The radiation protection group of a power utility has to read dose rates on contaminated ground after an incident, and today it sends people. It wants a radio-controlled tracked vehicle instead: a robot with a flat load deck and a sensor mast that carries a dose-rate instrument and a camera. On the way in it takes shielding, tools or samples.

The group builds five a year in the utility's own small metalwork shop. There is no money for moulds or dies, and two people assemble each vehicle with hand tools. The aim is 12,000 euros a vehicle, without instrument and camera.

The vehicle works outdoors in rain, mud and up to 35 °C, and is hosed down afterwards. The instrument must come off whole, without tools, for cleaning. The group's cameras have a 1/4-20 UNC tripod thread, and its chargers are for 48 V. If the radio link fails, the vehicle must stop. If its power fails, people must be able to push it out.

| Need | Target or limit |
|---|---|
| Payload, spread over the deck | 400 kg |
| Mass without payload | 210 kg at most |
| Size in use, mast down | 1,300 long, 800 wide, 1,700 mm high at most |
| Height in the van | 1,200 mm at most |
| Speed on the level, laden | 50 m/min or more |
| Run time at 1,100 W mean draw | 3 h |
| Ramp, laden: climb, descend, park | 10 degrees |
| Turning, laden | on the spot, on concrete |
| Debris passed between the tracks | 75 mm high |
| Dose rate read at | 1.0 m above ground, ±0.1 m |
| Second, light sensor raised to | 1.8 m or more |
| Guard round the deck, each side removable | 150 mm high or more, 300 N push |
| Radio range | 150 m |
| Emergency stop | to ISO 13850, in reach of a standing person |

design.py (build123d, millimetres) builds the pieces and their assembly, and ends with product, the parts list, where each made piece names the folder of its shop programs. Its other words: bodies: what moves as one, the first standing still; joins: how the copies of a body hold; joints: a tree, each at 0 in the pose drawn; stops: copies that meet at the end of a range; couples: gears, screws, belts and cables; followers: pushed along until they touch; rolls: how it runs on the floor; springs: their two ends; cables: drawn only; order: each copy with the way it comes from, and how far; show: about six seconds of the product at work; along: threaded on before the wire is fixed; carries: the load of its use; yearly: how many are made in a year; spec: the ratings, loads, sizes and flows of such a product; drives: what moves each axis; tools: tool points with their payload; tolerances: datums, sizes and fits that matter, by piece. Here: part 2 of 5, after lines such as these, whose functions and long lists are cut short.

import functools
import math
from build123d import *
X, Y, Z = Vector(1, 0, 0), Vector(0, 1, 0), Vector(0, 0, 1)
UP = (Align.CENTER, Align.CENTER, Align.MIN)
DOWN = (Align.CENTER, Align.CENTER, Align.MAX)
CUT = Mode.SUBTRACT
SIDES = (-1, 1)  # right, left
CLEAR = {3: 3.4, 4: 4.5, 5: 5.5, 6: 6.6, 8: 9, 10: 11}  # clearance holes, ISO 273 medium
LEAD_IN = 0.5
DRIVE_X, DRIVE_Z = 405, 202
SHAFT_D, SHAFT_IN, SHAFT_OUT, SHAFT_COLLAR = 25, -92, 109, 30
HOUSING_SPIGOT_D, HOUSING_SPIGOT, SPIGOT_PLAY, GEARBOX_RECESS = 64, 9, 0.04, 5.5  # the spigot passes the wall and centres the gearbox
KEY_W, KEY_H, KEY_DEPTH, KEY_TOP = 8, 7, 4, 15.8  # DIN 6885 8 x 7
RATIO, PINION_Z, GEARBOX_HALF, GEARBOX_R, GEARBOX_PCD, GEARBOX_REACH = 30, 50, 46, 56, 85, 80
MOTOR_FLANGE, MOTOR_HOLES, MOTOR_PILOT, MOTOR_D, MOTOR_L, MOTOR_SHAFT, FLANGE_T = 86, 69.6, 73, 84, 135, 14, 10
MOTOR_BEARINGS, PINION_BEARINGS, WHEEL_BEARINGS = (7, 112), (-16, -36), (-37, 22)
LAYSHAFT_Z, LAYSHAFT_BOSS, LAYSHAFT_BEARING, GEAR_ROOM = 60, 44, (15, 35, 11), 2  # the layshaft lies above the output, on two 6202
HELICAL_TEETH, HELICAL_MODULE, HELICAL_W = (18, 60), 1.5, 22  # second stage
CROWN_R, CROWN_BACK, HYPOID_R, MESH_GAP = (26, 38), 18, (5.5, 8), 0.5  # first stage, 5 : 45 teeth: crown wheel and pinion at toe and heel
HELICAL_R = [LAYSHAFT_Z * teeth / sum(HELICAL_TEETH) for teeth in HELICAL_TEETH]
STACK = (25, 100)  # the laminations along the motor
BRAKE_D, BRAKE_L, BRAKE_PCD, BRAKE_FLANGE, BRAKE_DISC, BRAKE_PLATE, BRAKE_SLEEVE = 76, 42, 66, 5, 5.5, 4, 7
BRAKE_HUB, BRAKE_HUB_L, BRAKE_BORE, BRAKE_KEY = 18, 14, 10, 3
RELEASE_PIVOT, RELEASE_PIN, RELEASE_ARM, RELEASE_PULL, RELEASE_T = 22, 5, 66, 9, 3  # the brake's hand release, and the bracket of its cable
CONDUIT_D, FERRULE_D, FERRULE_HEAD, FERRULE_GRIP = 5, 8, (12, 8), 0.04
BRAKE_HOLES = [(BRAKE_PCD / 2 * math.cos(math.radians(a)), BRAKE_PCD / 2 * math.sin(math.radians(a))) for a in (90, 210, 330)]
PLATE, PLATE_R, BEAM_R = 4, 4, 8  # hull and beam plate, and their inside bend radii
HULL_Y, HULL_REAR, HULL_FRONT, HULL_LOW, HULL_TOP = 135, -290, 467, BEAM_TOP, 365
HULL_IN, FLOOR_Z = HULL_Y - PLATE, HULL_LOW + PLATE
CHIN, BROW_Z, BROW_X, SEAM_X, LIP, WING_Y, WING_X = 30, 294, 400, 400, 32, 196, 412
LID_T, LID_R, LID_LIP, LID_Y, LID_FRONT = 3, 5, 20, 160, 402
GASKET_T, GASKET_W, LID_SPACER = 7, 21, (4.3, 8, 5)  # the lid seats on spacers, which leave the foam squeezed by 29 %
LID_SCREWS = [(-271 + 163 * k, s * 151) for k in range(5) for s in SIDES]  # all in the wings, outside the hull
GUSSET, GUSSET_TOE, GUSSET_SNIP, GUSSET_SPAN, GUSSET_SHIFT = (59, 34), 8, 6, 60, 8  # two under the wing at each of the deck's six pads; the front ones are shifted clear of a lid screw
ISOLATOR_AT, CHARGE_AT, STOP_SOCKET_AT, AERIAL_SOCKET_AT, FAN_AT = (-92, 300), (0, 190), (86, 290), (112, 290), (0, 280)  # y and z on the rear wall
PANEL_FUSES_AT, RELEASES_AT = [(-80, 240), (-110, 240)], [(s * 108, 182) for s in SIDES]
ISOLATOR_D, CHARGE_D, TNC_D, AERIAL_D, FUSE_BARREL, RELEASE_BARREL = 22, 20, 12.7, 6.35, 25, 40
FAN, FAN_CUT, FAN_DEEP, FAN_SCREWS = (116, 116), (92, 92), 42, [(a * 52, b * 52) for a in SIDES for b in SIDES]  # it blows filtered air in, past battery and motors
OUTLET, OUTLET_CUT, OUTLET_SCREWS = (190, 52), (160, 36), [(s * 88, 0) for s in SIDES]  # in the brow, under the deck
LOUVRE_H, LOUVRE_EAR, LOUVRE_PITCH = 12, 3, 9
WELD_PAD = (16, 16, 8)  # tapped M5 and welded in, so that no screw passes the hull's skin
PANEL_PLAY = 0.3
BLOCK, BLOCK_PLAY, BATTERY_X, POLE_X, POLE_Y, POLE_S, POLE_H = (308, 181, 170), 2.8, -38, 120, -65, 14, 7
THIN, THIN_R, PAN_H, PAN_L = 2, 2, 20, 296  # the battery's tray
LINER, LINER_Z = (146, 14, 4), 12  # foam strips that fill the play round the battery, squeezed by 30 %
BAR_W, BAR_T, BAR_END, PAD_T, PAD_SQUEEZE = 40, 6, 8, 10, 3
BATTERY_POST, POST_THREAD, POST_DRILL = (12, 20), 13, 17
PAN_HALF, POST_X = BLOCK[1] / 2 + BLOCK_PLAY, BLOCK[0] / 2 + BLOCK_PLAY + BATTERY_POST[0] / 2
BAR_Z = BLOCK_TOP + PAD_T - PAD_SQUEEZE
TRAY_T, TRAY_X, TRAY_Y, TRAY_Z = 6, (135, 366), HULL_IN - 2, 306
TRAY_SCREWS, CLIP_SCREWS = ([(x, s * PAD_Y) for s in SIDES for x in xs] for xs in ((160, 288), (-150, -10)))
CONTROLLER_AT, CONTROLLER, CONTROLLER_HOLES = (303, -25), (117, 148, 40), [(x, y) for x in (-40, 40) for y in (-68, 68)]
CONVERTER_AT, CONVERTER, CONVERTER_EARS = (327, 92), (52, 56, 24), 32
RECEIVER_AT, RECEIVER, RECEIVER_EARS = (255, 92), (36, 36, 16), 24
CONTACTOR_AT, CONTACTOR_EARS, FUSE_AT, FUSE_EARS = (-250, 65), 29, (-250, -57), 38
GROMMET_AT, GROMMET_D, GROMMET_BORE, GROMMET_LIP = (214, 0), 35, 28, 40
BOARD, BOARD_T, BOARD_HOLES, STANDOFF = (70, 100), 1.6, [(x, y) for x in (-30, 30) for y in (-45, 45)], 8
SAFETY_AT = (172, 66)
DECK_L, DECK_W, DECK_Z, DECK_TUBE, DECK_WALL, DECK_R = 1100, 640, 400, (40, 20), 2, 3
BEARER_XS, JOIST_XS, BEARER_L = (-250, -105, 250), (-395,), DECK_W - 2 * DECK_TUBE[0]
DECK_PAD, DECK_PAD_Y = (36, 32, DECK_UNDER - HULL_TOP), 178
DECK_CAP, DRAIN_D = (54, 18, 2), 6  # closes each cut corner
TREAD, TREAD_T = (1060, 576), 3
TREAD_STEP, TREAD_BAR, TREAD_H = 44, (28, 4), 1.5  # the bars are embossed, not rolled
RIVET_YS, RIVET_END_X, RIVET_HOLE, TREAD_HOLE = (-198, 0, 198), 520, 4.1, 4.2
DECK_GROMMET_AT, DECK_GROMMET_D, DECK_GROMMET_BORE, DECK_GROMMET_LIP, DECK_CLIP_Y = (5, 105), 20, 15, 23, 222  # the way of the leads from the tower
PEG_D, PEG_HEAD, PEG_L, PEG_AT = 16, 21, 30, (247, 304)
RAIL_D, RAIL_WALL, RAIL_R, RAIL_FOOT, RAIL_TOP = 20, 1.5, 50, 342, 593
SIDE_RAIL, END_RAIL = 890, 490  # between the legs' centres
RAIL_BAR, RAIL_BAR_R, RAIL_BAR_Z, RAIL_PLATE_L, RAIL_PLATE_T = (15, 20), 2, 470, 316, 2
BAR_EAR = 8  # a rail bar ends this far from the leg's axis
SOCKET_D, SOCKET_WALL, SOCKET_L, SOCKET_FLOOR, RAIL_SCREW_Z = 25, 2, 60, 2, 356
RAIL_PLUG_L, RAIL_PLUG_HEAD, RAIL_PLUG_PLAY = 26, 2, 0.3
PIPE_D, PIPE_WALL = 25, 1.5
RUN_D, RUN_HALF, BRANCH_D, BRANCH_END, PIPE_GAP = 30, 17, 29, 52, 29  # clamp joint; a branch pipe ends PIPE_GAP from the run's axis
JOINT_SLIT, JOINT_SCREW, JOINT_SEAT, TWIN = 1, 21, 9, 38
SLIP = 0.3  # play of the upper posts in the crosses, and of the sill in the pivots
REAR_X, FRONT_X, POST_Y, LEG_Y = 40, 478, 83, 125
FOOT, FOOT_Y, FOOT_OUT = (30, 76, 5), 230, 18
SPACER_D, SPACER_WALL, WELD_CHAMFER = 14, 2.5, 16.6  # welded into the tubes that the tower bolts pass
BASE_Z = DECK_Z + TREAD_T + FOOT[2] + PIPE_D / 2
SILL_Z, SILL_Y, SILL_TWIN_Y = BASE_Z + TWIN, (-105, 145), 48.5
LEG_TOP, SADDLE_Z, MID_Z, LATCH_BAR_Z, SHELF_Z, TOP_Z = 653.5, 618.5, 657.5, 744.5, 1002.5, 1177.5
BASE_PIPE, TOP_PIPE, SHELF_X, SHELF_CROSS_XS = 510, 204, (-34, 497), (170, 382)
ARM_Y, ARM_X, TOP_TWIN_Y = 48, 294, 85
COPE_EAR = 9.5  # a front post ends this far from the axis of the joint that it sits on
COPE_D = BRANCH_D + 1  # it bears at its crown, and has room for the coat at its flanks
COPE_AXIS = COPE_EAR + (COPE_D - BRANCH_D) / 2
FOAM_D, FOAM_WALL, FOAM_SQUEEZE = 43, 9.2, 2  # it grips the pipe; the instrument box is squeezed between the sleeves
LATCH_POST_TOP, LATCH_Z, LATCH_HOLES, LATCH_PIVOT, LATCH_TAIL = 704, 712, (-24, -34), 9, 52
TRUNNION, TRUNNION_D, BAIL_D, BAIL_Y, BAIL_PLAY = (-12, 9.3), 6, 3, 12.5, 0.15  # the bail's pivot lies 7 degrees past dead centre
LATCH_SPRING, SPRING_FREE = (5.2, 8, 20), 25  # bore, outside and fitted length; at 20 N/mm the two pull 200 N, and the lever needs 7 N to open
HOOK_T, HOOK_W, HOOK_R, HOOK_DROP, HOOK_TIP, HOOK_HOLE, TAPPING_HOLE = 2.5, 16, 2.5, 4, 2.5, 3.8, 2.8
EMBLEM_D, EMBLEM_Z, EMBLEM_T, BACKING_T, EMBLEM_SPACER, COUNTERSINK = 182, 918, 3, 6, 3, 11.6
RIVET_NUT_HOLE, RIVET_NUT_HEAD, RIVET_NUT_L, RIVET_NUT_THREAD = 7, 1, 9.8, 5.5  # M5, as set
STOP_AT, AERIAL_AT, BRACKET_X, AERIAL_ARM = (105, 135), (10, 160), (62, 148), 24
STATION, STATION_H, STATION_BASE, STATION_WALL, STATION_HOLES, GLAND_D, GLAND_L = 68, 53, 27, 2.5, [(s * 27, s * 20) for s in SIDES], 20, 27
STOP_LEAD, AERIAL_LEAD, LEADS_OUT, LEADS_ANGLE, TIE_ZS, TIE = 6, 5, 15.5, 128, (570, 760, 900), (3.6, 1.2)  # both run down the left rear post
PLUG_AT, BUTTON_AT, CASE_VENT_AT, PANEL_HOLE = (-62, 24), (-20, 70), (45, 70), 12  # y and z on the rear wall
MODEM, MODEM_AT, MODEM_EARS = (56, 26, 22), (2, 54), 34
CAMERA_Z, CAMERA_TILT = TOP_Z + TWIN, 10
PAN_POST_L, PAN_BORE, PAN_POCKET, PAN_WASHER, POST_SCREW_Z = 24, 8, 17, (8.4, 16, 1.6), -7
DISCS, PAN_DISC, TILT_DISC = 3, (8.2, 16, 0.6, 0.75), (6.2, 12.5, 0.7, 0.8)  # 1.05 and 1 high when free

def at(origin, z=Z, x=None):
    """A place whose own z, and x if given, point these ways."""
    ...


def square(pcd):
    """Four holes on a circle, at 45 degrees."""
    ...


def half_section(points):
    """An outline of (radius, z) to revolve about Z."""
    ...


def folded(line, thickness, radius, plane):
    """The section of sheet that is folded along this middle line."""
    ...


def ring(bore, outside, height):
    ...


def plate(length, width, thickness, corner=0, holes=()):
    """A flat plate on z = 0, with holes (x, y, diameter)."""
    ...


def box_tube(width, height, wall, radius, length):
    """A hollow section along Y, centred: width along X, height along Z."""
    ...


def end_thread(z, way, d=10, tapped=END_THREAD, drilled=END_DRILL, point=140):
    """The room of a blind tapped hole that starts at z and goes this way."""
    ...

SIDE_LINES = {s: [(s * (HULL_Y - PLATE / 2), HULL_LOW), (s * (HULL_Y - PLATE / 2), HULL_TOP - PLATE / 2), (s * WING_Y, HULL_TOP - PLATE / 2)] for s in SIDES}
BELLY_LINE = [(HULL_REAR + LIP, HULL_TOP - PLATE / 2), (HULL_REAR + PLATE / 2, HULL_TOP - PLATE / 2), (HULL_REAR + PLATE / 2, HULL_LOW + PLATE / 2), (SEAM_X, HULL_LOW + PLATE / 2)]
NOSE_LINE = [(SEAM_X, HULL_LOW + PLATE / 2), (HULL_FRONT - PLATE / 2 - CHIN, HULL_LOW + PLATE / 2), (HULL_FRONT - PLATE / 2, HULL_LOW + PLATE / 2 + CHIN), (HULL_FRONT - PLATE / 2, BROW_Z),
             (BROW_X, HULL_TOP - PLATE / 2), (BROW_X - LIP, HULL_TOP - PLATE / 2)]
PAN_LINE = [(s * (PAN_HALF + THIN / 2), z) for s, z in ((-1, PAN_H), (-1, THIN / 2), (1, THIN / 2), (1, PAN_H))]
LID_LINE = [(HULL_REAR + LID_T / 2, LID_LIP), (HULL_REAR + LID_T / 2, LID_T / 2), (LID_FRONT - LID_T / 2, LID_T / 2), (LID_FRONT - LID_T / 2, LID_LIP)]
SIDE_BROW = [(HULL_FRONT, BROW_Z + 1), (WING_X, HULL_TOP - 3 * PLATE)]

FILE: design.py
def hull_side(side):
    with BuildPart() as part:
        extrude(folded(SIDE_LINES[side], PLATE, PLATE_R, Plane.YZ.offset(HULL_REAR)), HULL_FRONT - HULL_REAR, dir=X)
        with BuildSketch(Plane.XZ):
            Polygon((HULL_FRONT - CHIN, HULL_LOW), (HULL_FRONT, HULL_LOW), (HULL_FRONT, HULL_LOW + CHIN), align=None)
            Polygon(SIDE_BROW[0], (HULL_FRONT, HULL_TOP), (WING_X, HULL_TOP), SIDE_BROW[1], align=None)
            with Locations((DRIVE_X, DRIVE_Z)):
                Circle((HOUSING_SPIGOT_D + PANEL_PLAY) / 2)
                with Locations(*square(GEARBOX_PCD)):
                    Circle(CLEAR[8] / 2)
        extrude(amount=WING_Y, both=True, mode=CUT)
        with Locations(*[(x, y, HULL_TOP) for x, y in LID_SCREWS if y * side > 0]):
            Hole(2, PLATE)  # M4
        with Locations(*[(x, side * DECK_PAD_Y, HULL_TOP) for x in BEARER_XS]):
            Hole(CLEAR[10] / 2, PLATE)
    return part.part


def make_right_hull_side():
    return hull_side(-1)


def make_left_hull_side():
    return hull_side(1)


def make_wing_gusset():
    """The wing lies along X, the hull's side along -Y."""
    wide, deep = GUSSET
    with BuildPart() as part:
        with BuildSketch():
            Polygon((GUSSET_SNIP, 0), (0, -GUSSET_SNIP), (0, -deep), (GUSSET_TOE, -deep), (wide, -GUSSET_TOE), (wide, 0), align=None)
        extrude(amount=PLATE)
    return part.part


BATTERY_POSTS = [(BATTERY_X + s * POST_X, 0) for s in SIDES]
CONTACTOR_HOLES = [(CONTACTOR_AT[0], CONTACTOR_AT[1] + s * CONTACTOR_EARS) for s in SIDES]
FUSE_HOLES = [(FUSE_AT[0], FUSE_AT[1] + s * FUSE_EARS) for s in SIDES]


WALL_HOLES = [(ISOLATOR_AT, ISOLATOR_D), (CHARGE_AT, CHARGE_D), (AERIAL_SOCKET_AT, TNC_D), *[(spot, PANEL_HOLE) for spot in (STOP_SOCKET_AT, *PANEL_FUSES_AT, *RELEASES_AT)]]
FAN_PLACE = at((HULL_REAR, *FAN_AT), -X, -Y)
BROW = [Vector(x, 0, z) for x, z in NOSE_LINE[3:5]]
BROW_OUT = Y.cross(BROW[1] - BROW[0]).normalized()
OUTLET_PLACE = at((BROW[0] + BROW[1]) / 2 + BROW_OUT * (PLATE / 2), BROW_OUT, Y)


def louvre_opening(place, size, screws):
    """What a wall gives up to a filter: the cut-out and its M4 holes."""
    with BuildPart() as part:
        with BuildSketch(Plane(place)):
            RectangleRounded(*size, 2)
            with Locations(*screws):
                Circle(2)
        extrude(amount=-PLATE)
    return part.part


def make_belly_plate():
    with BuildPart() as part:
        extrude(folded(BELLY_LINE, PLATE, PLATE_R, Plane.XZ), HULL_IN, both=True)
        for (y, z), d in WALL_HOLES:
            with Locations(at((HULL_REAR, y, z), X)):
                Hole((d + PANEL_PLAY) / 2, PLATE)
        add(louvre_opening(FAN_PLACE, FAN_CUT, FAN_SCREWS), mode=CUT)
    return part.part


def make_front_panel():
    with BuildPart() as part:
        extrude(folded(NOSE_LINE, PLATE, PLATE_R, Plane.XZ), HULL_IN, both=True)
        add(louvre_opening(OUTLET_PLACE, OUTLET_CUT, OUTLET_SCREWS), mode=CUT)
    return part.part


def make_weld_pad():
    return plate(*WELD_PAD, 1, [(0, 0, 5)])  # M5


LID_X = (HULL_REAR + LID_FRONT) / 2


def make_hull_lid():
    """Both ends are folded up, which keeps them flat on the gasket without screws."""
    with BuildPart() as part:
        extrude(folded(LID_LINE, LID_T, LID_R, Plane.XZ), LID_Y, both=True)
        chamfer(part.edges().filter_by(Axis.X).group_by(Axis.Z)[-1], 4)
        with Locations(*LID_SCREWS):
            Hole(CLEAR[4] / 2 + 0.25)
    return part.part


def make_lid_gasket():
    long = LID_FRONT - HULL_REAR - 2 * (LID_R + LID_T)
    with BuildPart() as part:
        add(plate(long, 2 * LID_Y, GASKET_T, 4, [(x - LID_X, y, LID_SPACER[1]) for x, y in LID_SCREWS]))
        add(plate(long - 2 * GASKET_W, 2 * (LID_Y - GASKET_W), GASKET_T, 6), mode=CUT)
    return part.part


def make_battery_tray():
    with BuildPart() as part:
        extrude(folded(PAN_LINE, THIN, THIN_R, Plane.YZ), PAN_L / 2, both=True)
    return part.part


def make_battery_post():
    """Stops the battery at one end, and carries the clamp bar. Its top lies on z = 0."""
    with BuildPart() as part:
        Box(*BATTERY_POST, BAR_Z - FLOOR_Z, align=DOWN)
        revolve(end_thread(0, -1, 6, POST_THREAD, POST_DRILL, 118), Axis.Z, mode=CUT)
    return part.part


def make_battery_bar():
    return plate(2 * (POST_X + BAR_END), BAR_W, BAR_T, 6, [(s * POST_X, 0, CLEAR[6]) for s in SIDES])


def make_battery_liner():
    return plate(*LINER, 3)


def make_battery_pad():
    return plate(PAN_L, BAR_W, PAD_T, 3)


TRAY_M4 = ([(CONTROLLER_AT[0] + x, CONTROLLER_AT[1] + y) for x, y in CONTROLLER_HOLES]
           + [(x + s * ears, y) for (x, y), ears in ((CONVERTER_AT, CONVERTER_EARS), (RECEIVER_AT, RECEIVER_EARS)) for s in SIDES])
TRAY_M3 = [(SAFETY_AT[0] + x, SAFETY_AT[1] + y) for x, y in BOARD_HOLES]
TRAY_MID = sum(TRAY_X) / 2


def make_electrics_tray():
    """It also spreads the controller's heat."""
    holes = ((TRAY_M4, 4), (TRAY_M3, 3), (TRAY_SCREWS, CLEAR[5]), ([GROMMET_AT], GROMMET_D))
    return plate(TRAY_X[1] - TRAY_X[0], 2 * TRAY_Y, TRAY_T, 4, [(x - TRAY_MID, y, d) for spots, d in holes for x, y in spots])


def circuit_board():
    return plate(*BOARD, BOARD_T, 0, [(x, y, 3.2) for x, y in BOARD_HOLES])


def make_safety_board():
    return circuit_board()


def make_counter_board():
    return circuit_board()


# ---------------------------------------------------------------- gearbox, motor and brake, as sold

MOTOR_CORNERS = [(a * MOTOR_HOLES / 2, b * MOTOR_HOLES / 2) for a in SIDES for b in SIDES]
GEARBOX_M6 = [((-GEARBOX_REACH, y, PINION_Z + z), (FLANGE_T - GEARBOX_REACH, y, PINION_Z + z)) for y, z in MOTOR_CORNERS]
GEARBOX_M8 = [((x, s * GEARBOX_HALF, z), (x, s * (GEARBOX_HALF - 15), z)) for x, z in square(GEARBOX_PCD) for s in SIDES]


def make_gearbox_housing():
    """About the output axis, Y; the layshaft lies above it, and the input along X."""
    layshaft, room = at((0, 0, LAYSHAFT_Z), Y), 2 * WHEEL_BEARINGS[1]
    near, far = (-z for z in PINION_BEARINGS)
    with BuildPart() as part:
        with Locations(at((0, 0, 0), Y)):
            Cylinder(GEARBOX_R, 2 * GEARBOX_HALF - 16)
            Cylinder(GEARBOX_R - 5, 2 * GEARBOX_HALF)
        with Locations(layshaft):
            Cylinder(LAYSHAFT_BOSS, 2 * GEARBOX_HALF - 16)
        with BuildSketch(Plane.YZ):
            with Locations((0, PINION_Z)):
                RectangleRounded(60, 60, 12)
                with GridLocations(12, 0, 3, 1):
                    Rectangle(3, 68)  # cooling ribs
        extrude(amount=FLANGE_T - GEARBOX_REACH)
        with BuildSketch(Plane.YZ.offset(-GEARBOX_REACH)):
            with Locations((0, PINION_Z)):
                RectangleRounded(MOTOR_FLANGE, MOTOR_FLANGE, 8)
        extrude(amount=FLANGE_T)
        with Locations(at((0, 0, 0), Y)):
            for d, length in ((2 * (HELICAL_R[1] + HELICAL_MODULE + GEAR_ROOM), room), (68, -2 * WHEEL_BEARINGS[0]), (40.4, 2 * GEARBOX_HALF)):
                Cylinder(d / 2, length, mode=CUT)
        with Locations(layshaft):
            Cylinder(CROWN_R[1] + GEAR_ROOM, room, mode=CUT)
            Cylinder(LAYSHAFT_BEARING[1] / 2, room + 2 * LAYSHAFT_BEARING[2], mode=CUT)
        with Locations(*[at(Y * (s * GEARBOX_HALF), s * Y) for s in SIDES]):
            CounterSinkHole(HOUSING_SPIGOT_D / 2, HOUSING_SPIGOT_D / 2 + 2 * LEAD_IN, GEARBOX_RECESS, 90)  # centring recess, H8
        with Locations(at((-GEARBOX_REACH, 0, PINION_Z), X)):
            for d, start, end in ((MOTOR_PILOT, 0, 3), (47, 0, near), (38, near, GEARBOX_REACH), (47, far - 12, far)):
                with Locations((0, 0, start)):
                    Cylinder(d / 2, end - start, align=UP, mode=CUT)
        for holes, d in ((GEARBOX_M6, 6), (GEARBOX_M8, 8)):
            for start, end in holes:
                with Locations(at(start, Vector(end) - Vector(start))):
                    Cylinder(d / 2, (Vector(end) - Vector(start)).length, align=UP, mode=CUT)
    return part.part


def make_gearbox_wheel():
    """The helical wheel on its hollow output shaft; the gearbox's teeth aren't drawn"""
    shoulder = WHEEL_BEARINGS[1]
    with BuildPart() as part:
        Cylinder(20, 2 * GEARBOX_HALF - 2)
        with Locations(*[at(Z * (s * shoulder), s * Z) for s in SIDES]):
            Cylinder(24, 3, align=DOWN)
        with Locations((0, 0, shoulder - 1)):
            Cylinder(HELICAL_R[1] - MESH_GAP, HELICAL_W, align=DOWN)
        with Locations(*[at(Z * (s * (GEARBOX_HALF - 1)), s * Z) for s in SIDES]):
            CounterSinkHole(SHAFT_D / 2, SHAFT_D / 2 + 2 * LEAD_IN, GEARBOX_HALF, 90)
        Box(KEY_TOP, KEY_W, 2 * GEARBOX_HALF, align=(Align.MIN, Align.CENTER, Align.CENTER), mode=CUT)
    return part.part


def make_gearbox_layshaft():
    """The hypoid stage's crown wheel and the helical pinion on one shaft."""
    (journal, _, wide), shoulder = LAYSHAFT_BEARING, WHEEL_BEARINGS[1]
    toe, heel = ((r, -head - MESH_GAP) for r, head in zip(CROWN_R, HYPOID_R))
    with BuildPart() as part:
        Cylinder(journal / 2, 2 * (shoulder + wide - LEAD_IN))
        Cylinder(journal / 2 + 2.5, 2 * shoulder)
        revolve(half_section([(0, -CROWN_BACK), (CROWN_R[1], -CROWN_BACK), heel, toe, (CROWN_R[0], -CROWN_BACK / 2), (0, -CROWN_BACK / 2)]), Axis.Z)
        with Locations((0, 0, shoulder - 1)):
            Cylinder(HELICAL_R[0], HELICAL_W, align=DOWN)
    return part.part


def make_gearbox_pinion():
    """The hypoid pinion, along the motor's axis from the motor's face."""
    toe, heel = ((head, math.sqrt(r ** 2 - (LAYSHAFT_Z - PINION_Z) ** 2) - GEARBOX_REACH) for r, head in zip(CROWN_R, HYPOID_R))
    with BuildPart() as part:
        revolve(half_section([(MOTOR_SHAFT / 2, -4), (12.5, -4), (12.5, PINION_BEARINGS[0]), (15, PINION_BEARINGS[0]), (15, PINION_BEARINGS[1] + 12), (12.5, PINION_BEARINGS[1] + 12), (12.5, PINION_BEARINGS[1] - 1),
                              (HYPOID_R[1], PINION_BEARINGS[1] - 1), heel, toe, (0, toe[1]), (0, -32), (MOTOR_SHAFT / 2, -32)]), Axis.Z)
        Box(5, MOTOR_SHAFT / 2 + 2.3, 32, align=(Align.CENTER, Align.MIN, Align.MAX), mode=CUT)
    return part.part


def make_pinion_bearing():  # 6005
    return ring(25.06, 47, 12)


def make_output_bearing():  # 6008
    return ring(40.06, 68, 15)


def make_layshaft_bearing():
    return ring(LAYSHAFT_BEARING[0] + 0.06, *LAYSHAFT_BEARING[1:])


def make_motor_bearing():  # 6202
    return ring(15.06, 35, 11)


def make_motor_case():
    with BuildPart() as part:
        with BuildSketch():
            RectangleRounded(MOTOR_FLANGE, MOTOR_FLANGE, 8)
            with Locations(*MOTOR_CORNERS):
                Circle(CLEAR[6] / 2, mode=CUT)
        extrude(amount=FLANGE_T)
        Cylinder(MOTOR_D / 2, MOTOR_L, align=UP)
        Cylinder(MOTOR_PILOT / 2, 2, align=DOWN)
        with Locations((0, -MOTOR_D / 2, STACK[1] + 8)):
            Box(20, 14, 28)  # lead outlet
        for d, start, end in ((76, MOTOR_BEARINGS[0] + 11, MOTOR_BEARINGS[1]), (35, MOTOR_BEARINGS[0], MOTOR_BEARINGS[1] + 11), (16, -2, MOTOR_L)):
            with Locations((0, 0, start)):
                Cylinder(d / 2, end - start, align=UP, mode=CUT)
        with Locations(*[(x, y, MOTOR_L) for x, y in BRAKE_HOLES]):
            Hole(2, 11)  # M4
    return part.part


def make_motor_stator():
    with BuildPart() as part:
        revolve(half_section([(23, STACK[0]), (26, STACK[0]), (26, STACK[0] - 6), (35, STACK[0] - 6), (35, STACK[0]), (38, STACK[0]), (38, STACK[1]), (35, STACK[1]), (35, STACK[1] + 6),
                              (26, STACK[1] + 6), (26, STACK[1]), (23, STACK[1])]), Axis.Z)
    return part.part


def make_hall_board():
    with BuildPart() as part:
        add(ring(37, 66, BOARD_T))
        with PolarLocations(20.5, 3):
            Box(2, 4, 4, align=DOWN)
    return part.part


def make_motor_rotor():
    """Shaft, magnets and both keys."""
    shaft, front, rear = MOTOR_SHAFT / 2, MOTOR_BEARINGS[0] + 11, MOTOR_BEARINGS[1]
    with BuildPart() as part:
        revolve(half_section([(0, -30), (shaft, -30), (shaft, 0), (7.5, 0), (7.5, front), (10, front), (10, STACK[0]), (22.4, STACK[0]), (22.4, STACK[1]), (10, STACK[1]), (10, rear), (7.5, rear),
                              (7.5, MOTOR_L + BRAKE_FLANGE), (BRAKE_BORE / 2, MOTOR_L + BRAKE_FLANGE), (BRAKE_BORE / 2, MOTOR_L + 22), (0, MOTOR_L + 22)]), Axis.Z)
        with Locations((0, shaft - 0.5, -17)):
            Box(5, 5, 16)
        with Locations((0, BRAKE_BORE / 2 - 0.3, MOTOR_L + BRAKE_FLANGE + BRAKE_HUB_L / 2)):
            Box(BRAKE_KEY, BRAKE_KEY, 12)
    return part.part


def make_brake_body():
    low = BRAKE_FLANGE + BRAKE_DISC + BRAKE_PLATE + 0.2
    with BuildPart() as part:
        Cylinder(BRAKE_D / 2, BRAKE_FLANGE, align=UP)
        with Locations((0, 0, low)):
            Cylinder(BRAKE_D / 2, BRAKE_L - low, align=UP)
        chamfer(part.edges().group_by(Axis.Z)[-1], 0.9)
        with Locations(*BRAKE_HOLES):
            Cylinder(BRAKE_SLEEVE / 2, low, align=UP)
            Hole(2.15)
        Hole(BRAKE_HUB / 2 + 0.5)
        with Locations(*[at((s * BRAKE_D / 2, 0, RELEASE_PIVOT), s * X) for s in SIDES]):
            Hole(RELEASE_PIN / 2 + 0.05, 4.2)
    return part.part


def make_brake_plate():
    with BuildPart() as part:
        with BuildSketch(Plane.XY.offset(BRAKE_FLANGE + BRAKE_DISC)):
            Circle(BRAKE_D / 2 - 0.5)
            Circle(BRAKE_HUB / 2 + 0.5, mode=CUT)
            with Locations(*BRAKE_HOLES):
                Circle(BRAKE_SLEEVE / 2 + 0.2, mode=CUT)
        extrude(amount=BRAKE_PLATE)
    return part.part


def make_brake_disc():
    with BuildPart() as part:
        with Locations((0, 0, BRAKE_FLANGE + 0.1)):
            Cylinder((BRAKE_PCD - BRAKE_SLEEVE) / 2 - 1, BRAKE_DISC - 0.2, align=UP)
            Cylinder(BRAKE_HUB / 2, BRAKE_HUB_L, align=UP)
            Hole(BRAKE_BORE / 2)
            Box(BRAKE_KEY, BRAKE_BORE / 2 + 1.4, BRAKE_HUB_L, align=(Align.CENTER, Align.MIN, Align.MIN), mode=CUT)
    return part.part


def make_brake_lever():
    """The hand release: a yoke on two pins along X, and its stem towards -Y. What draws the armature back isn't drawn"""
    inner = BRAKE_D / 2 + 1.5
    with BuildPart() as part:
        with BuildSketch():
            Circle(inner + 3)
            Circle(inner, mode=CUT)
            with Locations((0, RELEASE_PIN)):
                Rectangle(2 * BRAKE_D, BRAKE_D, align=(Align.CENTER, Align.MIN), mode=CUT)
        extrude(amount=4, both=True)
        with BuildSketch():
            with Locations((0, -RELEASE_ARM)):
                Circle(6)
                Rectangle(12, RELEASE_ARM - inner - 1, align=(Align.CENTER, Align.MIN))
        extrude(amount=2, both=True)
        with Locations(*[at((s * (inner + 1), 0, 0), -s * X) for s in SIDES]):
            Cylinder(RELEASE_PIN / 2, 6.5, align=UP)
    return part.part


def make_release_bracket():
    """Under the brake's screws; the conduit of the release cable ends in its eye."""
    with BuildPart() as part:
        with BuildSketch():
            Circle(BRAKE_D / 2 + 1)
            SlotCenterPoint((0, -RELEASE_ARM / 2), (0, 0), 16)
            Circle(BRAKE_HUB, mode=CUT)
            with Locations(*BRAKE_HOLES):
                Circle(CLEAR[4] / 2, mode=CUT)
            with Locations((0, -RELEASE_ARM)):
                Circle(FERRULE_D / 2, mode=CUT)
        extrude(amount=RELEASE_T)
    return part.part


def make_release_ferrule():
    """The conduit's end; the cable's pull presses its head on the bracket. The inner wire and the step in the bore aren't drawn"""
    (head, high), bore, shank = FERRULE_HEAD, CONDUIT_D / 2 + 0.1, (FERRULE_D + FERRULE_GRIP) / 2
    with BuildPart() as part:
        revolve(half_section([(bore, high), (head / 2, high), (head / 2, 0), (shank, 0), (shank, -RELEASE_T), (shank - LEAD_IN, -RELEASE_T - LEAD_IN), (bore, -RELEASE_T - LEAD_IN)]), Axis.Z)
    return part.part


# ---------------------------------------------------------------- electrical units, as sold


def make_battery_pack():
    with BuildPart() as part:
        add(plate(*BLOCK, 4))
        fillet(part.edges().group_by(Axis.Z)[0], 3)
        with Locations(*[(s * POLE_X, POLE_Y, BLOCK[2]) for s in SIDES]):
            Box(POLE_S, POLE_S, POLE_H, align=UP)
    return part.part


def eared_box(size, ears):
    """A potted module with two ears along X, for M4."""
    with BuildPart() as part:
        add(plate(*size, 3))
        add(plate(2 * ears + 10, 14, 3, 3, [(s * ears, 0, CLEAR[4]) for s in SIDES]))
    return part.part


def make_converter():
    return eared_box(CONVERTER, CONVERTER_EARS)


def make_receiver():
    return eared_box(RECEIVER, RECEIVER_EARS)


def make_modem():
    return eared_box(MODEM, MODEM_EARS)


def make_motor_controller():
    long, wide, high = CONTROLLER
    with BuildPart() as part:
        add(plate(long, wide, 3, 4, [(x, y, CLEAR[4]) for x, y in CONTROLLER_HOLES]))
        with Locations((7, 0, 0)):
            Box(long - 14, wide - 26, high - 8, align=UP)
            with GridLocations(0, 12, 1, 10):
                Box(long - 14, 3, high, align=UP)  # cooling fins
        with Locations((7 - long / 2, 0, 0)):
            Box(14, wide - 26, 24, align=UP)  # terminals and plugs
    return part.part


def make_contactor():
    with BuildPart() as part:
        add(plate(20, 2 * CONTACTOR_EARS + 12, 6, 5, [(0, s * CONTACTOR_EARS, CLEAR[5]) for s in SIDES]))
        Cylinder(20, 52, align=UP)
        with Locations(*[(0, s * 10, 52) for s in SIDES]):
            Cylinder(5, 8, align=UP)
    return part.part


def make_fuse_holder():
    with BuildPart() as part:
        add(plate(24, 2 * FUSE_EARS + 12, 6, 5, [(0, s * FUSE_EARS, CLEAR[5]) for s in SIDES]))
        add(plate(24, 60, 20, 3))
        with Locations(*[(0, s * 20, 20) for s in SIDES]):
            Cylinder(5, 8, align=UP)
    return part.part


def panel_part(thread, profile):
    """A part in a round panel hole: its outline (radius, z) outside the panel, and 13 mm of thread behind it."""
    with BuildPart() as part:
        revolve(half_section([(0, -13), (thread / 2, -13), (thread / 2, 0), *profile, (0, profile[-1][1])]), Axis.Z)
    return part.part


def make_stop_box():
    """The base of the stop station; its cable enters at -X."""
    with BuildPart() as part:
        add(plate(STATION, STATION, STATION_BASE, 5, [(x, y, CLEAR[4]) for x, y in STATION_HOLES]))
        with Locations((0, 0, STATION_WALL)):
            add(plate(STATION - 2 * STATION_WALL, STATION - 2 * STATION_WALL, STATION_BASE, 4), mode=CUT)
        with Locations(at((-STATION / 2, 0, STATION_BASE / 2), -X)):
            Cylinder(GLAND_D / 2 + 2, 8, align=DOWN)
            Hole(GLAND_D / 2, 8)
    return part.part


def make_stop_box_lid():
    """With the button's collar and its two contacts."""
    high = STATION_H - STATION_BASE
    with BuildPart() as part:
        add(plate(STATION, STATION, high, 5))
        fillet(part.edges().group_by(Axis.Z)[-1], 2)
        add(plate(STATION - 2 * STATION_WALL, STATION - 2 * STATION_WALL, high - STATION_WALL, 4), mode=CUT)
        with Locations((0, 0, high)):
            Cylinder(14.75, 11, align=UP)
            Box(30, 20, 44, align=DOWN)
            with GridLocations(STATION - 13, STATION - 13, 2, 2):
                Hole(3, 1.5)  # sunk lid screws
        with Locations((0, 0, high + 11)):
            Hole(9.15, 6)
    return part.part


def make_stop_button_head():
    with BuildPart() as part:
        with Locations((0, 0, 20)):
            Cylinder(20, 19, align=UP)
        fillet(part.edges().group_by(Axis.Z)[-1], 9.5)
        with Locations((0, 0, 10.2)):
            Cylinder(9.1, 10, align=UP)
    return part.part


def make_stop_gland():
    with BuildPart() as part:
        revolve(half_section([(0, -8), (GLAND_D / 2, -8), (GLAND_D / 2, 0), (11, 0), (11, GLAND_L - 6), (7, GLAND_L), (0, GLAND_L)]), Axis.Z)
        for start, long in ((0, 6), (8, 10)):
            with BuildSketch(Plane.XY.offset(start)):
                RegularPolygon(12, 6, major_radius=False)
            extrude(amount=long)
        Hole(STOP_LEAD / 2)
    return part.part


def make_panel_fuse():
    """The cartridge comes out with the knurled cap."""
    with BuildPart() as part:
        add(panel_part(PANEL_HOLE, [(8, 0), (8, 3), (6.5, 3), (6.5, 13)]))
        Cylinder(5, FUSE_BARREL, align=DOWN)
    return part.part


def make_release_body():
    with BuildPart() as part:
        add(panel_part(PANEL_HOLE, [(9, 0), (9, 4), (6, 4), (6, 14)]))
        Cylinder(5, RELEASE_BARREL, align=DOWN)
        Hole(3)
    return part.part


def make_release_handle():
    """Pulled, and locked by a quarter turn."""
    with BuildPart() as part:
        with Locations((0, 0, 14)):
            Cylinder(2.95, RELEASE_BARREL, align=DOWN)
            Cylinder(6, 16, align=UP)
        with Locations((0, 0, 26)):
            add(plate(40, 12, 10, 5))
    return part.part


def louvre(size, opening, screws):
    """A slatted cover on z = 0; the filter mat in it isn't drawn"""
    wide, high = opening
    with BuildPart() as part:
        add(plate(*size, LOUVRE_EAR, 5, [(x, y, CLEAR[4]) for x, y in screws]))
        add(plate(wide + 2, high + 2, LOUVRE_H, 4))
        add(plate(wide - 4, high - 4, LOUVRE_H - 4, 2), mode=CUT)
        with GridLocations(0, LOUVRE_PITCH, 1, high // LOUVRE_PITCH):
            Box(wide - 6, LOUVRE_PITCH - 3, LOUVRE_H, align=UP, mode=CUT)
    return part.part


def make_filter_fan():
    with BuildPart() as part:
        add(louvre(FAN, FAN_CUT, FAN_SCREWS))
        with Locations((0, 0, -FAN_DEEP)):
            add(plate(FAN_CUT[0] - 1, FAN_CUT[1] - 1, FAN_DEEP, 4))
            Cylinder(39, FAN_DEEP, align=UP, mode=CUT)
            Cylinder(17, 25, align=UP)  # motor
            with PolarLocations(0, 2, 45, 180):
                Box(FAN_CUT[0], 4, 4, align=UP)
        with Locations((0, 0, 15 - FAN_DEEP)):
            with PolarLocations(26, 7):
                Box(22, 20, 1.2, rotation=(40, 0, 0))
    return part.part


def make_outlet_filter():
    return louvre(OUTLET, OUTLET_CUT, OUTLET_SCREWS)


def make_isolator_body():
    """It goes in from behind the panel; its nut is outside."""
    with BuildPart() as part:
        with Locations((0, 0, -PLATE)):
            Cylinder(24, 30, align=DOWN)
            Cylinder(ISOLATOR_D / 2, 16, align=UP)
            Cylinder(4, 24, align=UP)
        with Locations(*[(s * 12, 0, -PLATE - 30) for s in SIDES]):
            Cylinder(5, 10, align=DOWN)
    return part.part


def make_isolator_key():
    with BuildPart() as part:
        with Locations((0, 0, 16 - PLATE)):
            Cylinder(7, 12, align=UP)
            with Locations((0, 0, 10)):
                Box(20, 7, 18, align=UP)
            Cylinder(4, 9, align=UP, mode=CUT)
    return part.part


def make_charge_socket():
    return panel_part(CHARGE_D, [(13, 0), (13, 3), (11.5, 3), (11.5, 14)])


def make_case_vent():
    return panel_part(PANEL_HOLE, [(8.5, 0), (8.5, 5), (7, 7)])


def make_receiver_aerial():
    return panel_part(AERIAL_D, [(6, 0), (6, 14), (4.5, 16), (3, 112)])


def make_power_button():
    return panel_part(PANEL_HOLE, [(7, 0), (7, 1.5), (4.5, 1.5), (4.5, 3)])


def make_panel_socket(d):
    return panel_part(d, [(d / 2 + 2, 0), (d / 2 + 2, 3), (d / 2, 3), (d / 2, 13)])


def make_angled_plug(d):
    """Its cable leaves along X."""
    with BuildPart() as part:
        with Locations((0, 0, 5)):
            Cylinder(d / 2 + 1.5, 33, align=UP)
            Cylinder(d / 2, 8, align=UP, mode=CUT)
        with Locations(at((0, 0, 30), X)):
            Cylinder(6.5, 36, align=UP)
            Cylinder(4.5, 52, align=UP)
    return part.part


# ---------------------------------------------------------------- deck and rails


def deck_tube(length, holes=(), mitred=False):
    """Along Y, its top on z = 0; holes (x, y, diameter, depth) are drilled from the top. Mitres leave +X the long side."""
    wide, high = DECK_TUBE
    with BuildPart() as part:
        with Locations((0, 0, -high / 2)):
            add(box_tube(wide, high, DECK_WALL, DECK_R, length))
        if mitred:
            with BuildSketch():
                Polygon((wide, -length / 2 - wide / 2), (wide, length / 2 + wide / 2), (-wide, length / 2 - 1.5 * wide), (-wide, 1.5 * wide - length / 2), align=None)
            extrude(amount=high + 1, both=True, mode=Mode.INTERSECT)
        for x, y, d, depth in holes:
            with Locations((x, y, 0)):
                Hole(d / 2, depth)
    return part.part


END_HOLES = [(RIVET_END_X - (DECK_L - DECK_TUBE[0]) / 2, y, RIVET_HOLE, 2 * DECK_WALL) for y in RIVET_YS]
BEARER_HOLES = [(0, y, RIVET_HOLE, 2 * DECK_WALL) for y in RIVET_YS]
SPACER_MOUTHS = [((0, s * FOOT_Y, z), facing) for z, facing in ((0, Z), (-DECK_TUBE[1], -Z)) for s in SIDES]
RIVETS = [(x, y) for x in (-RIVET_END_X, *BEARER_XS, *JOIST_XS, RIVET_END_X) for y in RIVET_YS]
FEET = [(x, s * FOOT_Y) for x in (REAR_X, FRONT_X) for s in SIDES]


def make_deck_side():
    """Its long side lies inward: the slanted ends are the deck's cut corners."""
    with BuildPart() as part:
        add(deck_tube(DECK_L, mitred=True))
        with Locations((0, 0, -DECK_TUBE[1])):
            Hole(DRAIN_D / 2, 2 * DECK_WALL)  # vent and drain
    return part.part


def make_deck_cap():
    return plate(*DECK_CAP, 2)


def make_deck_end():
    return deck_tube(BEARER_L, END_HOLES)


def make_deck_bearer():
    return deck_tube(BEARER_L, BEARER_HOLES)


def make_tower_bearer():
    with BuildPart() as part:
        add(deck_tube(BEARER_L))
        with Locations(*[at(*mouth) for mouth in SPACER_MOUTHS]):
            CounterSinkHole(SPACER_D / 2, WELD_CHAMFER / 2, 2 * DECK_WALL, 90)
    return part.part


def make_bearer_spacer():
    return ring(SPACER_D - 2 * SPACER_WALL, SPACER_D, DECK_TUBE[1])


def make_pipe_spacer():
    return ring(SPACER_D - 2 * SPACER_WALL, SPACER_D, PIPE_D)


def make_deck_pad():
    return plate(*DECK_PAD, 0, [(0, 0, 10)])  # M10


def make_rail_socket():
    """Its top lies on z = 0."""
    with BuildPart() as part:
        Cylinder(SOCKET_D / 2, SOCKET_L, align=DOWN)
        Hole(SOCKET_D / 2 - SOCKET_WALL)
        with Locations(at((0, -SOCKET_D / 2, RAIL_SCREW_Z - DECK_Z), -Y)):
            Hole(CLEAR[6] / 2, SOCKET_D / 2)
    return part.part

def make_socket_floor():
    """The rail stands on it at the height of its screws; the hole drains the socket."""
    return ring(DRAIN_D, SOCKET_D - SOCKET_WALL, SOCKET_FLOOR)


def make_rail_plug():
    """Closes a leg, and takes its screw."""
    body, head = (RAIL_D - 2 * RAIL_WALL - RAIL_PLUG_PLAY) / 2, RAIL_D / 2
    with BuildPart() as part:
        revolve(half_section([(0, -RAIL_PLUG_HEAD), (head - 1, -RAIL_PLUG_HEAD), (head, 1 - RAIL_PLUG_HEAD), (head, 0), (body, 0), (body, RAIL_PLUG_L - 1), (body - 1, RAIL_PLUG_L), (0, RAIL_PLUG_L)]), Axis.Z)
        with Locations(at((0, 0, RAIL_SCREW_Z - RAIL_FOOT), Y)):
            Hole(3)  # M6
    return part.part


def make_rope_peg():
    with BuildPart() as part:
        revolve(half_section([(0, 0), (PEG_D / 2, 0), (PEG_D / 2, PEG_L - 5), (PEG_HEAD / 2, PEG_L - 5), (PEG_HEAD / 2, PEG_L - 1), (PEG_HEAD / 2 - 1, PEG_L), (0, PEG_L)]), Axis.Z)
    return part.part


def tread_bars():
    """Middle and angle of each bar of the tread pattern; none lies at a rivet, the grommet or a foot of the tower."""
    columns, rows = (int(size // TREAD_STEP) for size in TREAD)
    bars = [((i - (columns - 1) / 2) * TREAD_STEP, (j - (rows - 1) / 2) * TREAD_STEP, 45 if (i + j) % 2 else -45) for i in range(columns) for j in range(rows)]
    reach = TREAD_BAR[0] / 2 + TREAD_H
    return [(x, y, angle) for x, y, angle in bars if all(math.dist((x, y), rivet) > reach + RIVET_HOLE + 2 for rivet in RIVETS) and math.dist((x, y), DECK_GROMMET_AT) > reach + DECK_GROMMET_D
            and all(abs(x - foot) > reach + FOOT[0] / 2 or abs(y) < FOOT_Y + FOOT_OUT - FOOT[1] / 2 - reach for foot in (REAR_X, FRONT_X))]


def make_tread_plate():
    with BuildPart() as bar:
        with BuildSketch():
            Rectangle(*(size + 2 * TREAD_H for size in TREAD_BAR))
        extrude(amount=TREAD_H, taper=45)
    with BuildPart() as part:
        add(plate(*TREAD, TREAD_T, 0, [(x, y, TREAD_HOLE) for x, y in RIVETS] + [(x, y, CLEAR[8]) for x, y in FEET] + [(*DECK_GROMMET_AT, DECK_GROMMET_D)]))
        for z, mode in ((TREAD_T, Mode.ADD), (0, CUT)):
            with Locations(*[Location((x, y, z), (0, 0, angle)) for x, y, angle in tread_bars()]):
                add(bar.part, mode=mode, clean=False)
    return part.part


def rail(span):
    """A hoop in XZ on z = 0."""
    high = RAIL_TOP - RAIL_FOOT
    with BuildPart() as part:
        with BuildLine(Plane.XZ) as path:
            FilletPolyline((-span / 2, 0), (-span / 2, high), (span / 2, high), (span / 2, 0), radius=RAIL_R)
        with BuildSketch(Plane((-span / 2, 0, 0))):
            Circle(RAIL_D / 2)
            Circle(RAIL_D / 2 - RAIL_WALL, mode=CUT)
        sweep(path=path.line)
        with Locations(*[at((s * span / 2, -RAIL_D / 2, RAIL_SCREW_Z - RAIL_FOOT), -Y) for s in SIDES]):
            Hole(CLEAR[6] / 2, RAIL_D / 2)
    return part.part


def make_side_rail():
    return rail(SIDE_RAIL)


def make_end_rail():
    return rail(END_RAIL)


def rail_bar(span):
    """Along Y, coped to both legs."""
    with BuildPart() as part:
        add(box_tube(*RAIL_BAR, RAIL_WALL, RAIL_BAR_R, span - 2 * BAR_EAR))
        with Locations(*[(0, s * span / 2, 0) for s in SIDES]):
            Hole(RAIL_D / 2)
        with Locations((0, 0, -RAIL_BAR[1] / 2)):
            Hole(RIVET_HOLE / 2, 2 * RAIL_WALL)  # vent and drain
    return part.part


def make_side_rail_bar():
    return rail_bar(SIDE_RAIL)


def make_end_rail_bar():
    return rail_bar(END_RAIL)


RAIL_PLATE_Z = (RAIL_BAR_Z + RAIL_BAR[1] / 2, RAIL_TOP - RAIL_D / 2)


def make_rail_plate():
    return plate(RAIL_PLATE_L, RAIL_PLATE_Z[1] - RAIL_PLATE_Z[0], RAIL_PLATE_T)


# ---------------------------------------------------------------- tower

ACROSS = 2 * POST_Y - 2 * PIPE_GAP
LATCH_X = FRONT_X + PIPE_D / 2
PIPES = {  # piece: length, direction, own x, where each copy starts, cross holes along x (place, diameter, depth), coped ends
    "Base pipe": (BASE_PIPE, Y, Z, [(x, -BASE_PIPE / 2, BASE_Z) for x in (REAR_X, FRONT_X)], [(BASE_PIPE / 2 + s * FOOT_Y, SPACER_D, PIPE_D) for s in SIDES], 0),
    "Long pipe": (FRONT_X - REAR_X - 2 * PIPE_GAP, X, Z, [(REAR_X + PIPE_GAP, s * y, z) for y, z in ((LEG_Y, BASE_Z), (POST_Y, MID_Z)) for s in SIDES], [], 0),
    "Sill pipe": (SILL_Y[1] - SILL_Y[0], Y, Z, [(REAR_X, SILL_Y[0], SILL_Z)], [], 0),
    "Rear post": (SHELF_Z - SILL_Z - 2 * PIPE_GAP, Z, X, [(REAR_X, s * POST_Y, SILL_Z + PIPE_GAP) for s in SIDES], [], 0),
    "Upper post": (TOP_Z - SHELF_Z - 2 * PIPE_GAP, Z, X, [(REAR_X, s * POST_Y, SHELF_Z + PIPE_GAP) for s in SIDES], [], 0),
    "Centre post": (TOP_Z - MID_Z - 2 * PIPE_GAP, Z, X, [(REAR_X, 0, MID_Z + PIPE_GAP)], [], 0),
    "Cross pipe": (ACROSS, Y, Z, [(x, -ACROSS / 2, z) for x, z in ((REAR_X, MID_Z), *((x, SHELF_Z) for x in SHELF_CROSS_XS))], [], 0),
    "Latch pipe": (ACROSS, Y, Z, [(FRONT_X, -ACROSS / 2, LATCH_BAR_Z)], [(ACROSS / 2, TAPPING_HOLE, 2 * PIPE_WALL)], 0),
    "Shelf pipe": (SHELF_X[1] - SHELF_X[0], X, Z, [(SHELF_X[0], s * POST_Y, SHELF_Z) for s in SIDES], [], 0),
    "Top pipe": (TOP_PIPE, Y, Z, [(x, -TOP_PIPE / 2, z) for x, z in ((REAR_X, TOP_Z), (ARM_X, TOP_Z), (ARM_X, CAMERA_Z))], [], 0),
    "Arm pipe": (ARM_X - REAR_X - 2 * PIPE_GAP, X, Z, [(REAR_X + PIPE_GAP, s * ARM_Y, TOP_Z) for s in SIDES], [], 0),
    "Front leg": (LEG_TOP - BASE_Z - PIPE_GAP, Z, X, [(FRONT_X, s * LEG_Y, BASE_Z + PIPE_GAP) for s in SIDES], [], 0),
    "Saddle pipe": (2 * (LEG_Y - PIPE_GAP), Y, X, [(FRONT_X, PIPE_GAP - LEG_Y, SADDLE_Z)], [], 0),
    "Latch post": (LATCH_POST_TOP - SADDLE_Z - PIPE_GAP, Z, X, [(FRONT_X, 0, SADDLE_Z + PIPE_GAP)], [(LATCH_Z + z - SADDLE_Z - PIPE_GAP, TAPPING_HOLE, 2 * PIPE_WALL) for z in LATCH_HOLES], 0),
    "Front post": (SHELF_Z - PIPE_GAP - SADDLE_Z - COPE_EAR, Z, X, [(FRONT_X, s * POST_Y, SADDLE_Z + COPE_EAR) for s in SIDES], [(EMBLEM_Z - SADDLE_Z - COPE_EAR, RIVET_NUT_HOLE, 2 * PIPE_WALL)], 1),
}


def make_pipe(name):
    """Along Z from 0; copes run along Y."""
    length, _, _, _, holes, copes = PIPES[name]
    with BuildPart() as part:
        add(ring(PIPE_D - 2 * PIPE_WALL, PIPE_D, length))
        for z in (-COPE_AXIS, length + COPE_AXIS)[:copes]:
            with Locations(at((0, 0, z), Y)):
                Cylinder(COPE_D / 2, 2 * PIPE_D, mode=CUT)
        for z, d, depth in holes:
            with Locations(at((PIPE_D / 2, 0, z), X)):
                Hole(d / 2, depth)
    return part.part


def make_foam_sleeve(length):
    return ring(FOAM_D - 2 * FOAM_WALL, FOAM_D, length)


@functools.cache
def joint_body(kind):
    """Both halves of a clamp joint before they are parted. The run lies along X."""
    branches = {"tee": [Y], "pivot": [Y], "cross": [Y, -Y], "corner": [Y, Z], "twin": []}[kind]
    runs = [at((0, s * TWIN / 2, 0), X) for s in SIDES] if kind == "twin" else [at((0, 0, 0), X)]
    with BuildPart() as part:
        with Locations(*runs):
            Cylinder(RUN_D / 2, 2 * RUN_HALF)
        if kind == "twin":
            Box(2 * RUN_HALF, TWIN, 2 * JOINT_SEAT + 4)
        for way in branches:
            with Locations(at((0, 0, 0), way, X)):
                Cylinder(BRANCH_D / 2, BRANCH_END, align=UP)
                with Locations((0, 0, PIPE_GAP)):
                    Cylinder((PIPE_D + SLIP * (kind == "cross" and way == Y)) / 2, BRANCH_END, align=UP, mode=CUT)
        with Locations(*runs):
            Cylinder((PIPE_D + SLIP * (kind == "pivot")) / 2, 2 * RUN_HALF, mode=CUT)
    return part.part


JOINT_SCREWS = {  # where each screw's head bears, and the way that it faces
    "tee": [((0, JOINT_SCREW, JOINT_SEAT), Z)],
    "pivot": [((0, JOINT_SCREW, JOINT_SEAT), Z)],
    "cross": [((0, s * JOINT_SCREW, JOINT_SEAT), Z) for s in SIDES],
    "twin": [((0, 0, JOINT_SEAT), Z)],
    "corner": [((0, JOINT_SCREW, -JOINT_SEAT), -Z), ((0, -JOINT_SEAT, JOINT_SCREW), -Y)],
}


def joint_half(kind, cap):
    """The cap carries the screws' heads; the other half is tapped."""
    far = 4 * BRANCH_END
    with BuildPart() as part:
        add(joint_body(kind))
        if kind == "corner":
            edge = -JOINT_SLIT / 2 if cap else JOINT_SLIT / 2
            with Locations((0, edge, edge)):
                Box(far, far, far, align=(Align.CENTER, Align.MIN, Align.MIN), mode=CUT if cap else Mode.INTERSECT)
            if cap:
                with Locations(at((0, 0, 0), Y + Z, X)):
                    Box(far, PIPE_D + 0.2, far, align=UP, mode=CUT)  # open towards the inside, to go over the run
        else:
            split(bisect_by=Plane.XY.offset(JOINT_SLIT / 2 if cap else -JOINT_SLIT / 2), keep=Keep.TOP if cap else Keep.BOTTOM)
        if kind == "cross":  # the halves close on this land, and leave the upper post free
            with Locations((0, JOINT_SCREW, 0)):
                Box(PIPE_D, 12, JOINT_SLIT / 2, align=UP if cap else DOWN)
        if kind == "pivot":  # the halves meet behind the sill, and grip only the post
            with Locations((0, -(PIPE_D + RUN_D) / 4, 0)):
                Box(2 * RUN_HALF, 1.6, JOINT_SLIT / 2, align=UP if cap else DOWN)
        with Locations(*[at(seat, way) for seat, way in JOINT_SCREWS[kind]]):
            Cylinder(CLEAR[6] / 2 if cap else 3, RUN_D - 5, align=DOWN, mode=CUT)
            if cap:
                Cylinder(5.75, JOINT_SEAT, align=UP, mode=CUT)
    return part.part


def make_joint_cap(kind):
    return joint_half(kind, True)


def make_joint_body(kind):
    return joint_half(kind, False)


def make_camera_tee_cap():
    """Counterbored for the disc springs and drilled for the post's screw by hand, without a program"""
    with BuildPart() as part:
        add(make_joint_cap("tee"))
        with Locations(JOINT_SCREWS["tee"][0][0]):
            Cylinder(TILT_DISC[1] / 2 + 0.25, JOINT_SEAT, align=UP, mode=CUT)
        with Locations((0, PIPE_GAP + PAN_POST_L + POST_SCREW_Z, 0)):
            Hole(CLEAR[4] / 2)
    return part.part


def make_clamping_lever():
    with BuildPart() as part:
        Cylinder(3, 20, align=DOWN)
        Cylinder(5.5, 22, align=UP)
        with BuildSketch(Plane.XY.offset(15)):
            with Locations((20, 0)):
                SlotOverall(52, 12)
        extrude(amount=6)
    return part.part


def make_tower_foot():
    return plate(*FOOT, 8, [(0, -FOOT_OUT, CLEAR[8])])


STOP_HOLES = [(STOP_AT[0] + x, STOP_AT[1] + y) for x, y in STATION_HOLES]


def make_stop_bracket():
    """Welded to the left shelf pipe; its arm holds the aerial clear of the button."""
    (near, far), (x, y) = BRACKET_X, AERIAL_AT
    with BuildPart() as part:
        with BuildSketch() as outline:
            Polygon((near, POST_Y + PIPE_D / 2), (far, POST_Y + PIPE_D / 2), (far, y + AERIAL_ARM / 2), (x - AERIAL_ARM / 2, y + AERIAL_ARM / 2), (x - AERIAL_ARM / 2, y - AERIAL_ARM / 2), (near, y - AERIAL_ARM / 2), align=None)
            fillet(outline.vertices().sort_by(Axis.Y)[2:], 8)
            with Locations(AERIAL_AT):
                Circle((AERIAL_D + PANEL_PLAY) / 2, mode=CUT)
            with Locations(*STOP_HOLES):
                Circle(2, mode=CUT)  # M4
        extrude(amount=PLATE)
    return part.part


def make_latch_base():
    """Sprung toggle latch, shut: its back on z = 0, the bail towards +X."""
    with BuildPart() as part:
        with BuildSketch(Plane.XZ):
            Polygon((-39, 0), (3, 0), (3, LATCH_PIVOT), (-3, LATCH_PIVOT), (-6, 4), (-39, 4), align=None)
            with Locations((0, LATCH_PIVOT)):
                Circle(3)
        extrude(amount=6, both=True)
        with Locations((0, 0, 1.5)):
            Box(2 * LATCH_TAIL, 9, 2 * LATCH_PIVOT, align=UP, mode=CUT)
        with Locations(*[(x, 0, 0) for x in LATCH_HOLES]):
            Hole(HOOK_HOLE / 2)
        with Locations(at((0, 0, LATCH_PIVOT), Y)):
            Cylinder(1.5, 16)
    return part.part


def make_latch_lever():
    top = LATCH_PIVOT + 5.5
    with BuildPart() as part:
        with BuildSketch(Plane.XZ):
            Polygon((0, top), (8 - LATCH_TAIL, top), (-LATCH_TAIL, top + 3), (-LATCH_TAIL, top + 1.5), (8 - LATCH_TAIL, top - 1.5), (-18, 3), (0, LATCH_PIVOT - 5), align=None)
            with Locations((0, LATCH_PIVOT)):
                Circle(5)
                Circle(1.55, mode=CUT)
            with Locations(TRUNNION):
                Circle(TRUNNION_D / 2 + 0.05, mode=CUT)
        extrude(amount=7.6, both=True)
        with Locations((0, 0, top - 1.5)):
            Box(2 * LATCH_TAIL, 12.2, top, align=DOWN, mode=CUT)
        with Locations((1, 0, top)):
            Box(9, 12.2, top, align=DOWN, mode=CUT)
        with Locations(*[(x, 0, top) for x in LATCH_HOLES]):
            Hole(3.75)  # for the screwdriver
    return part.part


BAIL_BAR = (LATCH_BAR_Z - HOOK_DROP - HOOK_R + BAIL_D / 2 + BAIL_PLAY - LATCH_Z, HOOK_T + HOOK_R)  # where the bail lies in the hook, before its springs take up the play


def make_latch_pin():
    """The bail's legs slide through it along X."""
    with BuildPart() as part:
        with Locations(at((0, 0, 0), Y)):
            Cylinder(TRUNNION_D / 2, 2 * BAIL_Y + LATCH_SPRING[1])
        with Locations(*[at((0, s * BAIL_Y, 0), X) for s in SIDES]):
            Hole(BAIL_D / 2 + 0.1)
    return part.part


def make_latch_bail():
    """From its pin along X. The nuts on its legs bear on the springs and set the pull."""
    long, seat = math.dist(TRUNNION, BAIL_BAR), -TRUNNION_D / 2 - LATCH_SPRING[2]
    with BuildPart() as part:
        with BuildLine() as path:
            FilletPolyline((seat - 7, -BAIL_Y), (long, -BAIL_Y), (long, BAIL_Y), (seat - 7, BAIL_Y), radius=4)
        with BuildSketch(Plane((seat - 7, -BAIL_Y, 0), z_dir=X)):
            Circle(BAIL_D / 2)
        sweep(path=path.line)
        with Locations(*[at((seat, s * BAIL_Y, 0), -X) for s in SIDES]):
            Cylinder(LATCH_SPRING[1] / 2, 4, align=UP)
    return part.part
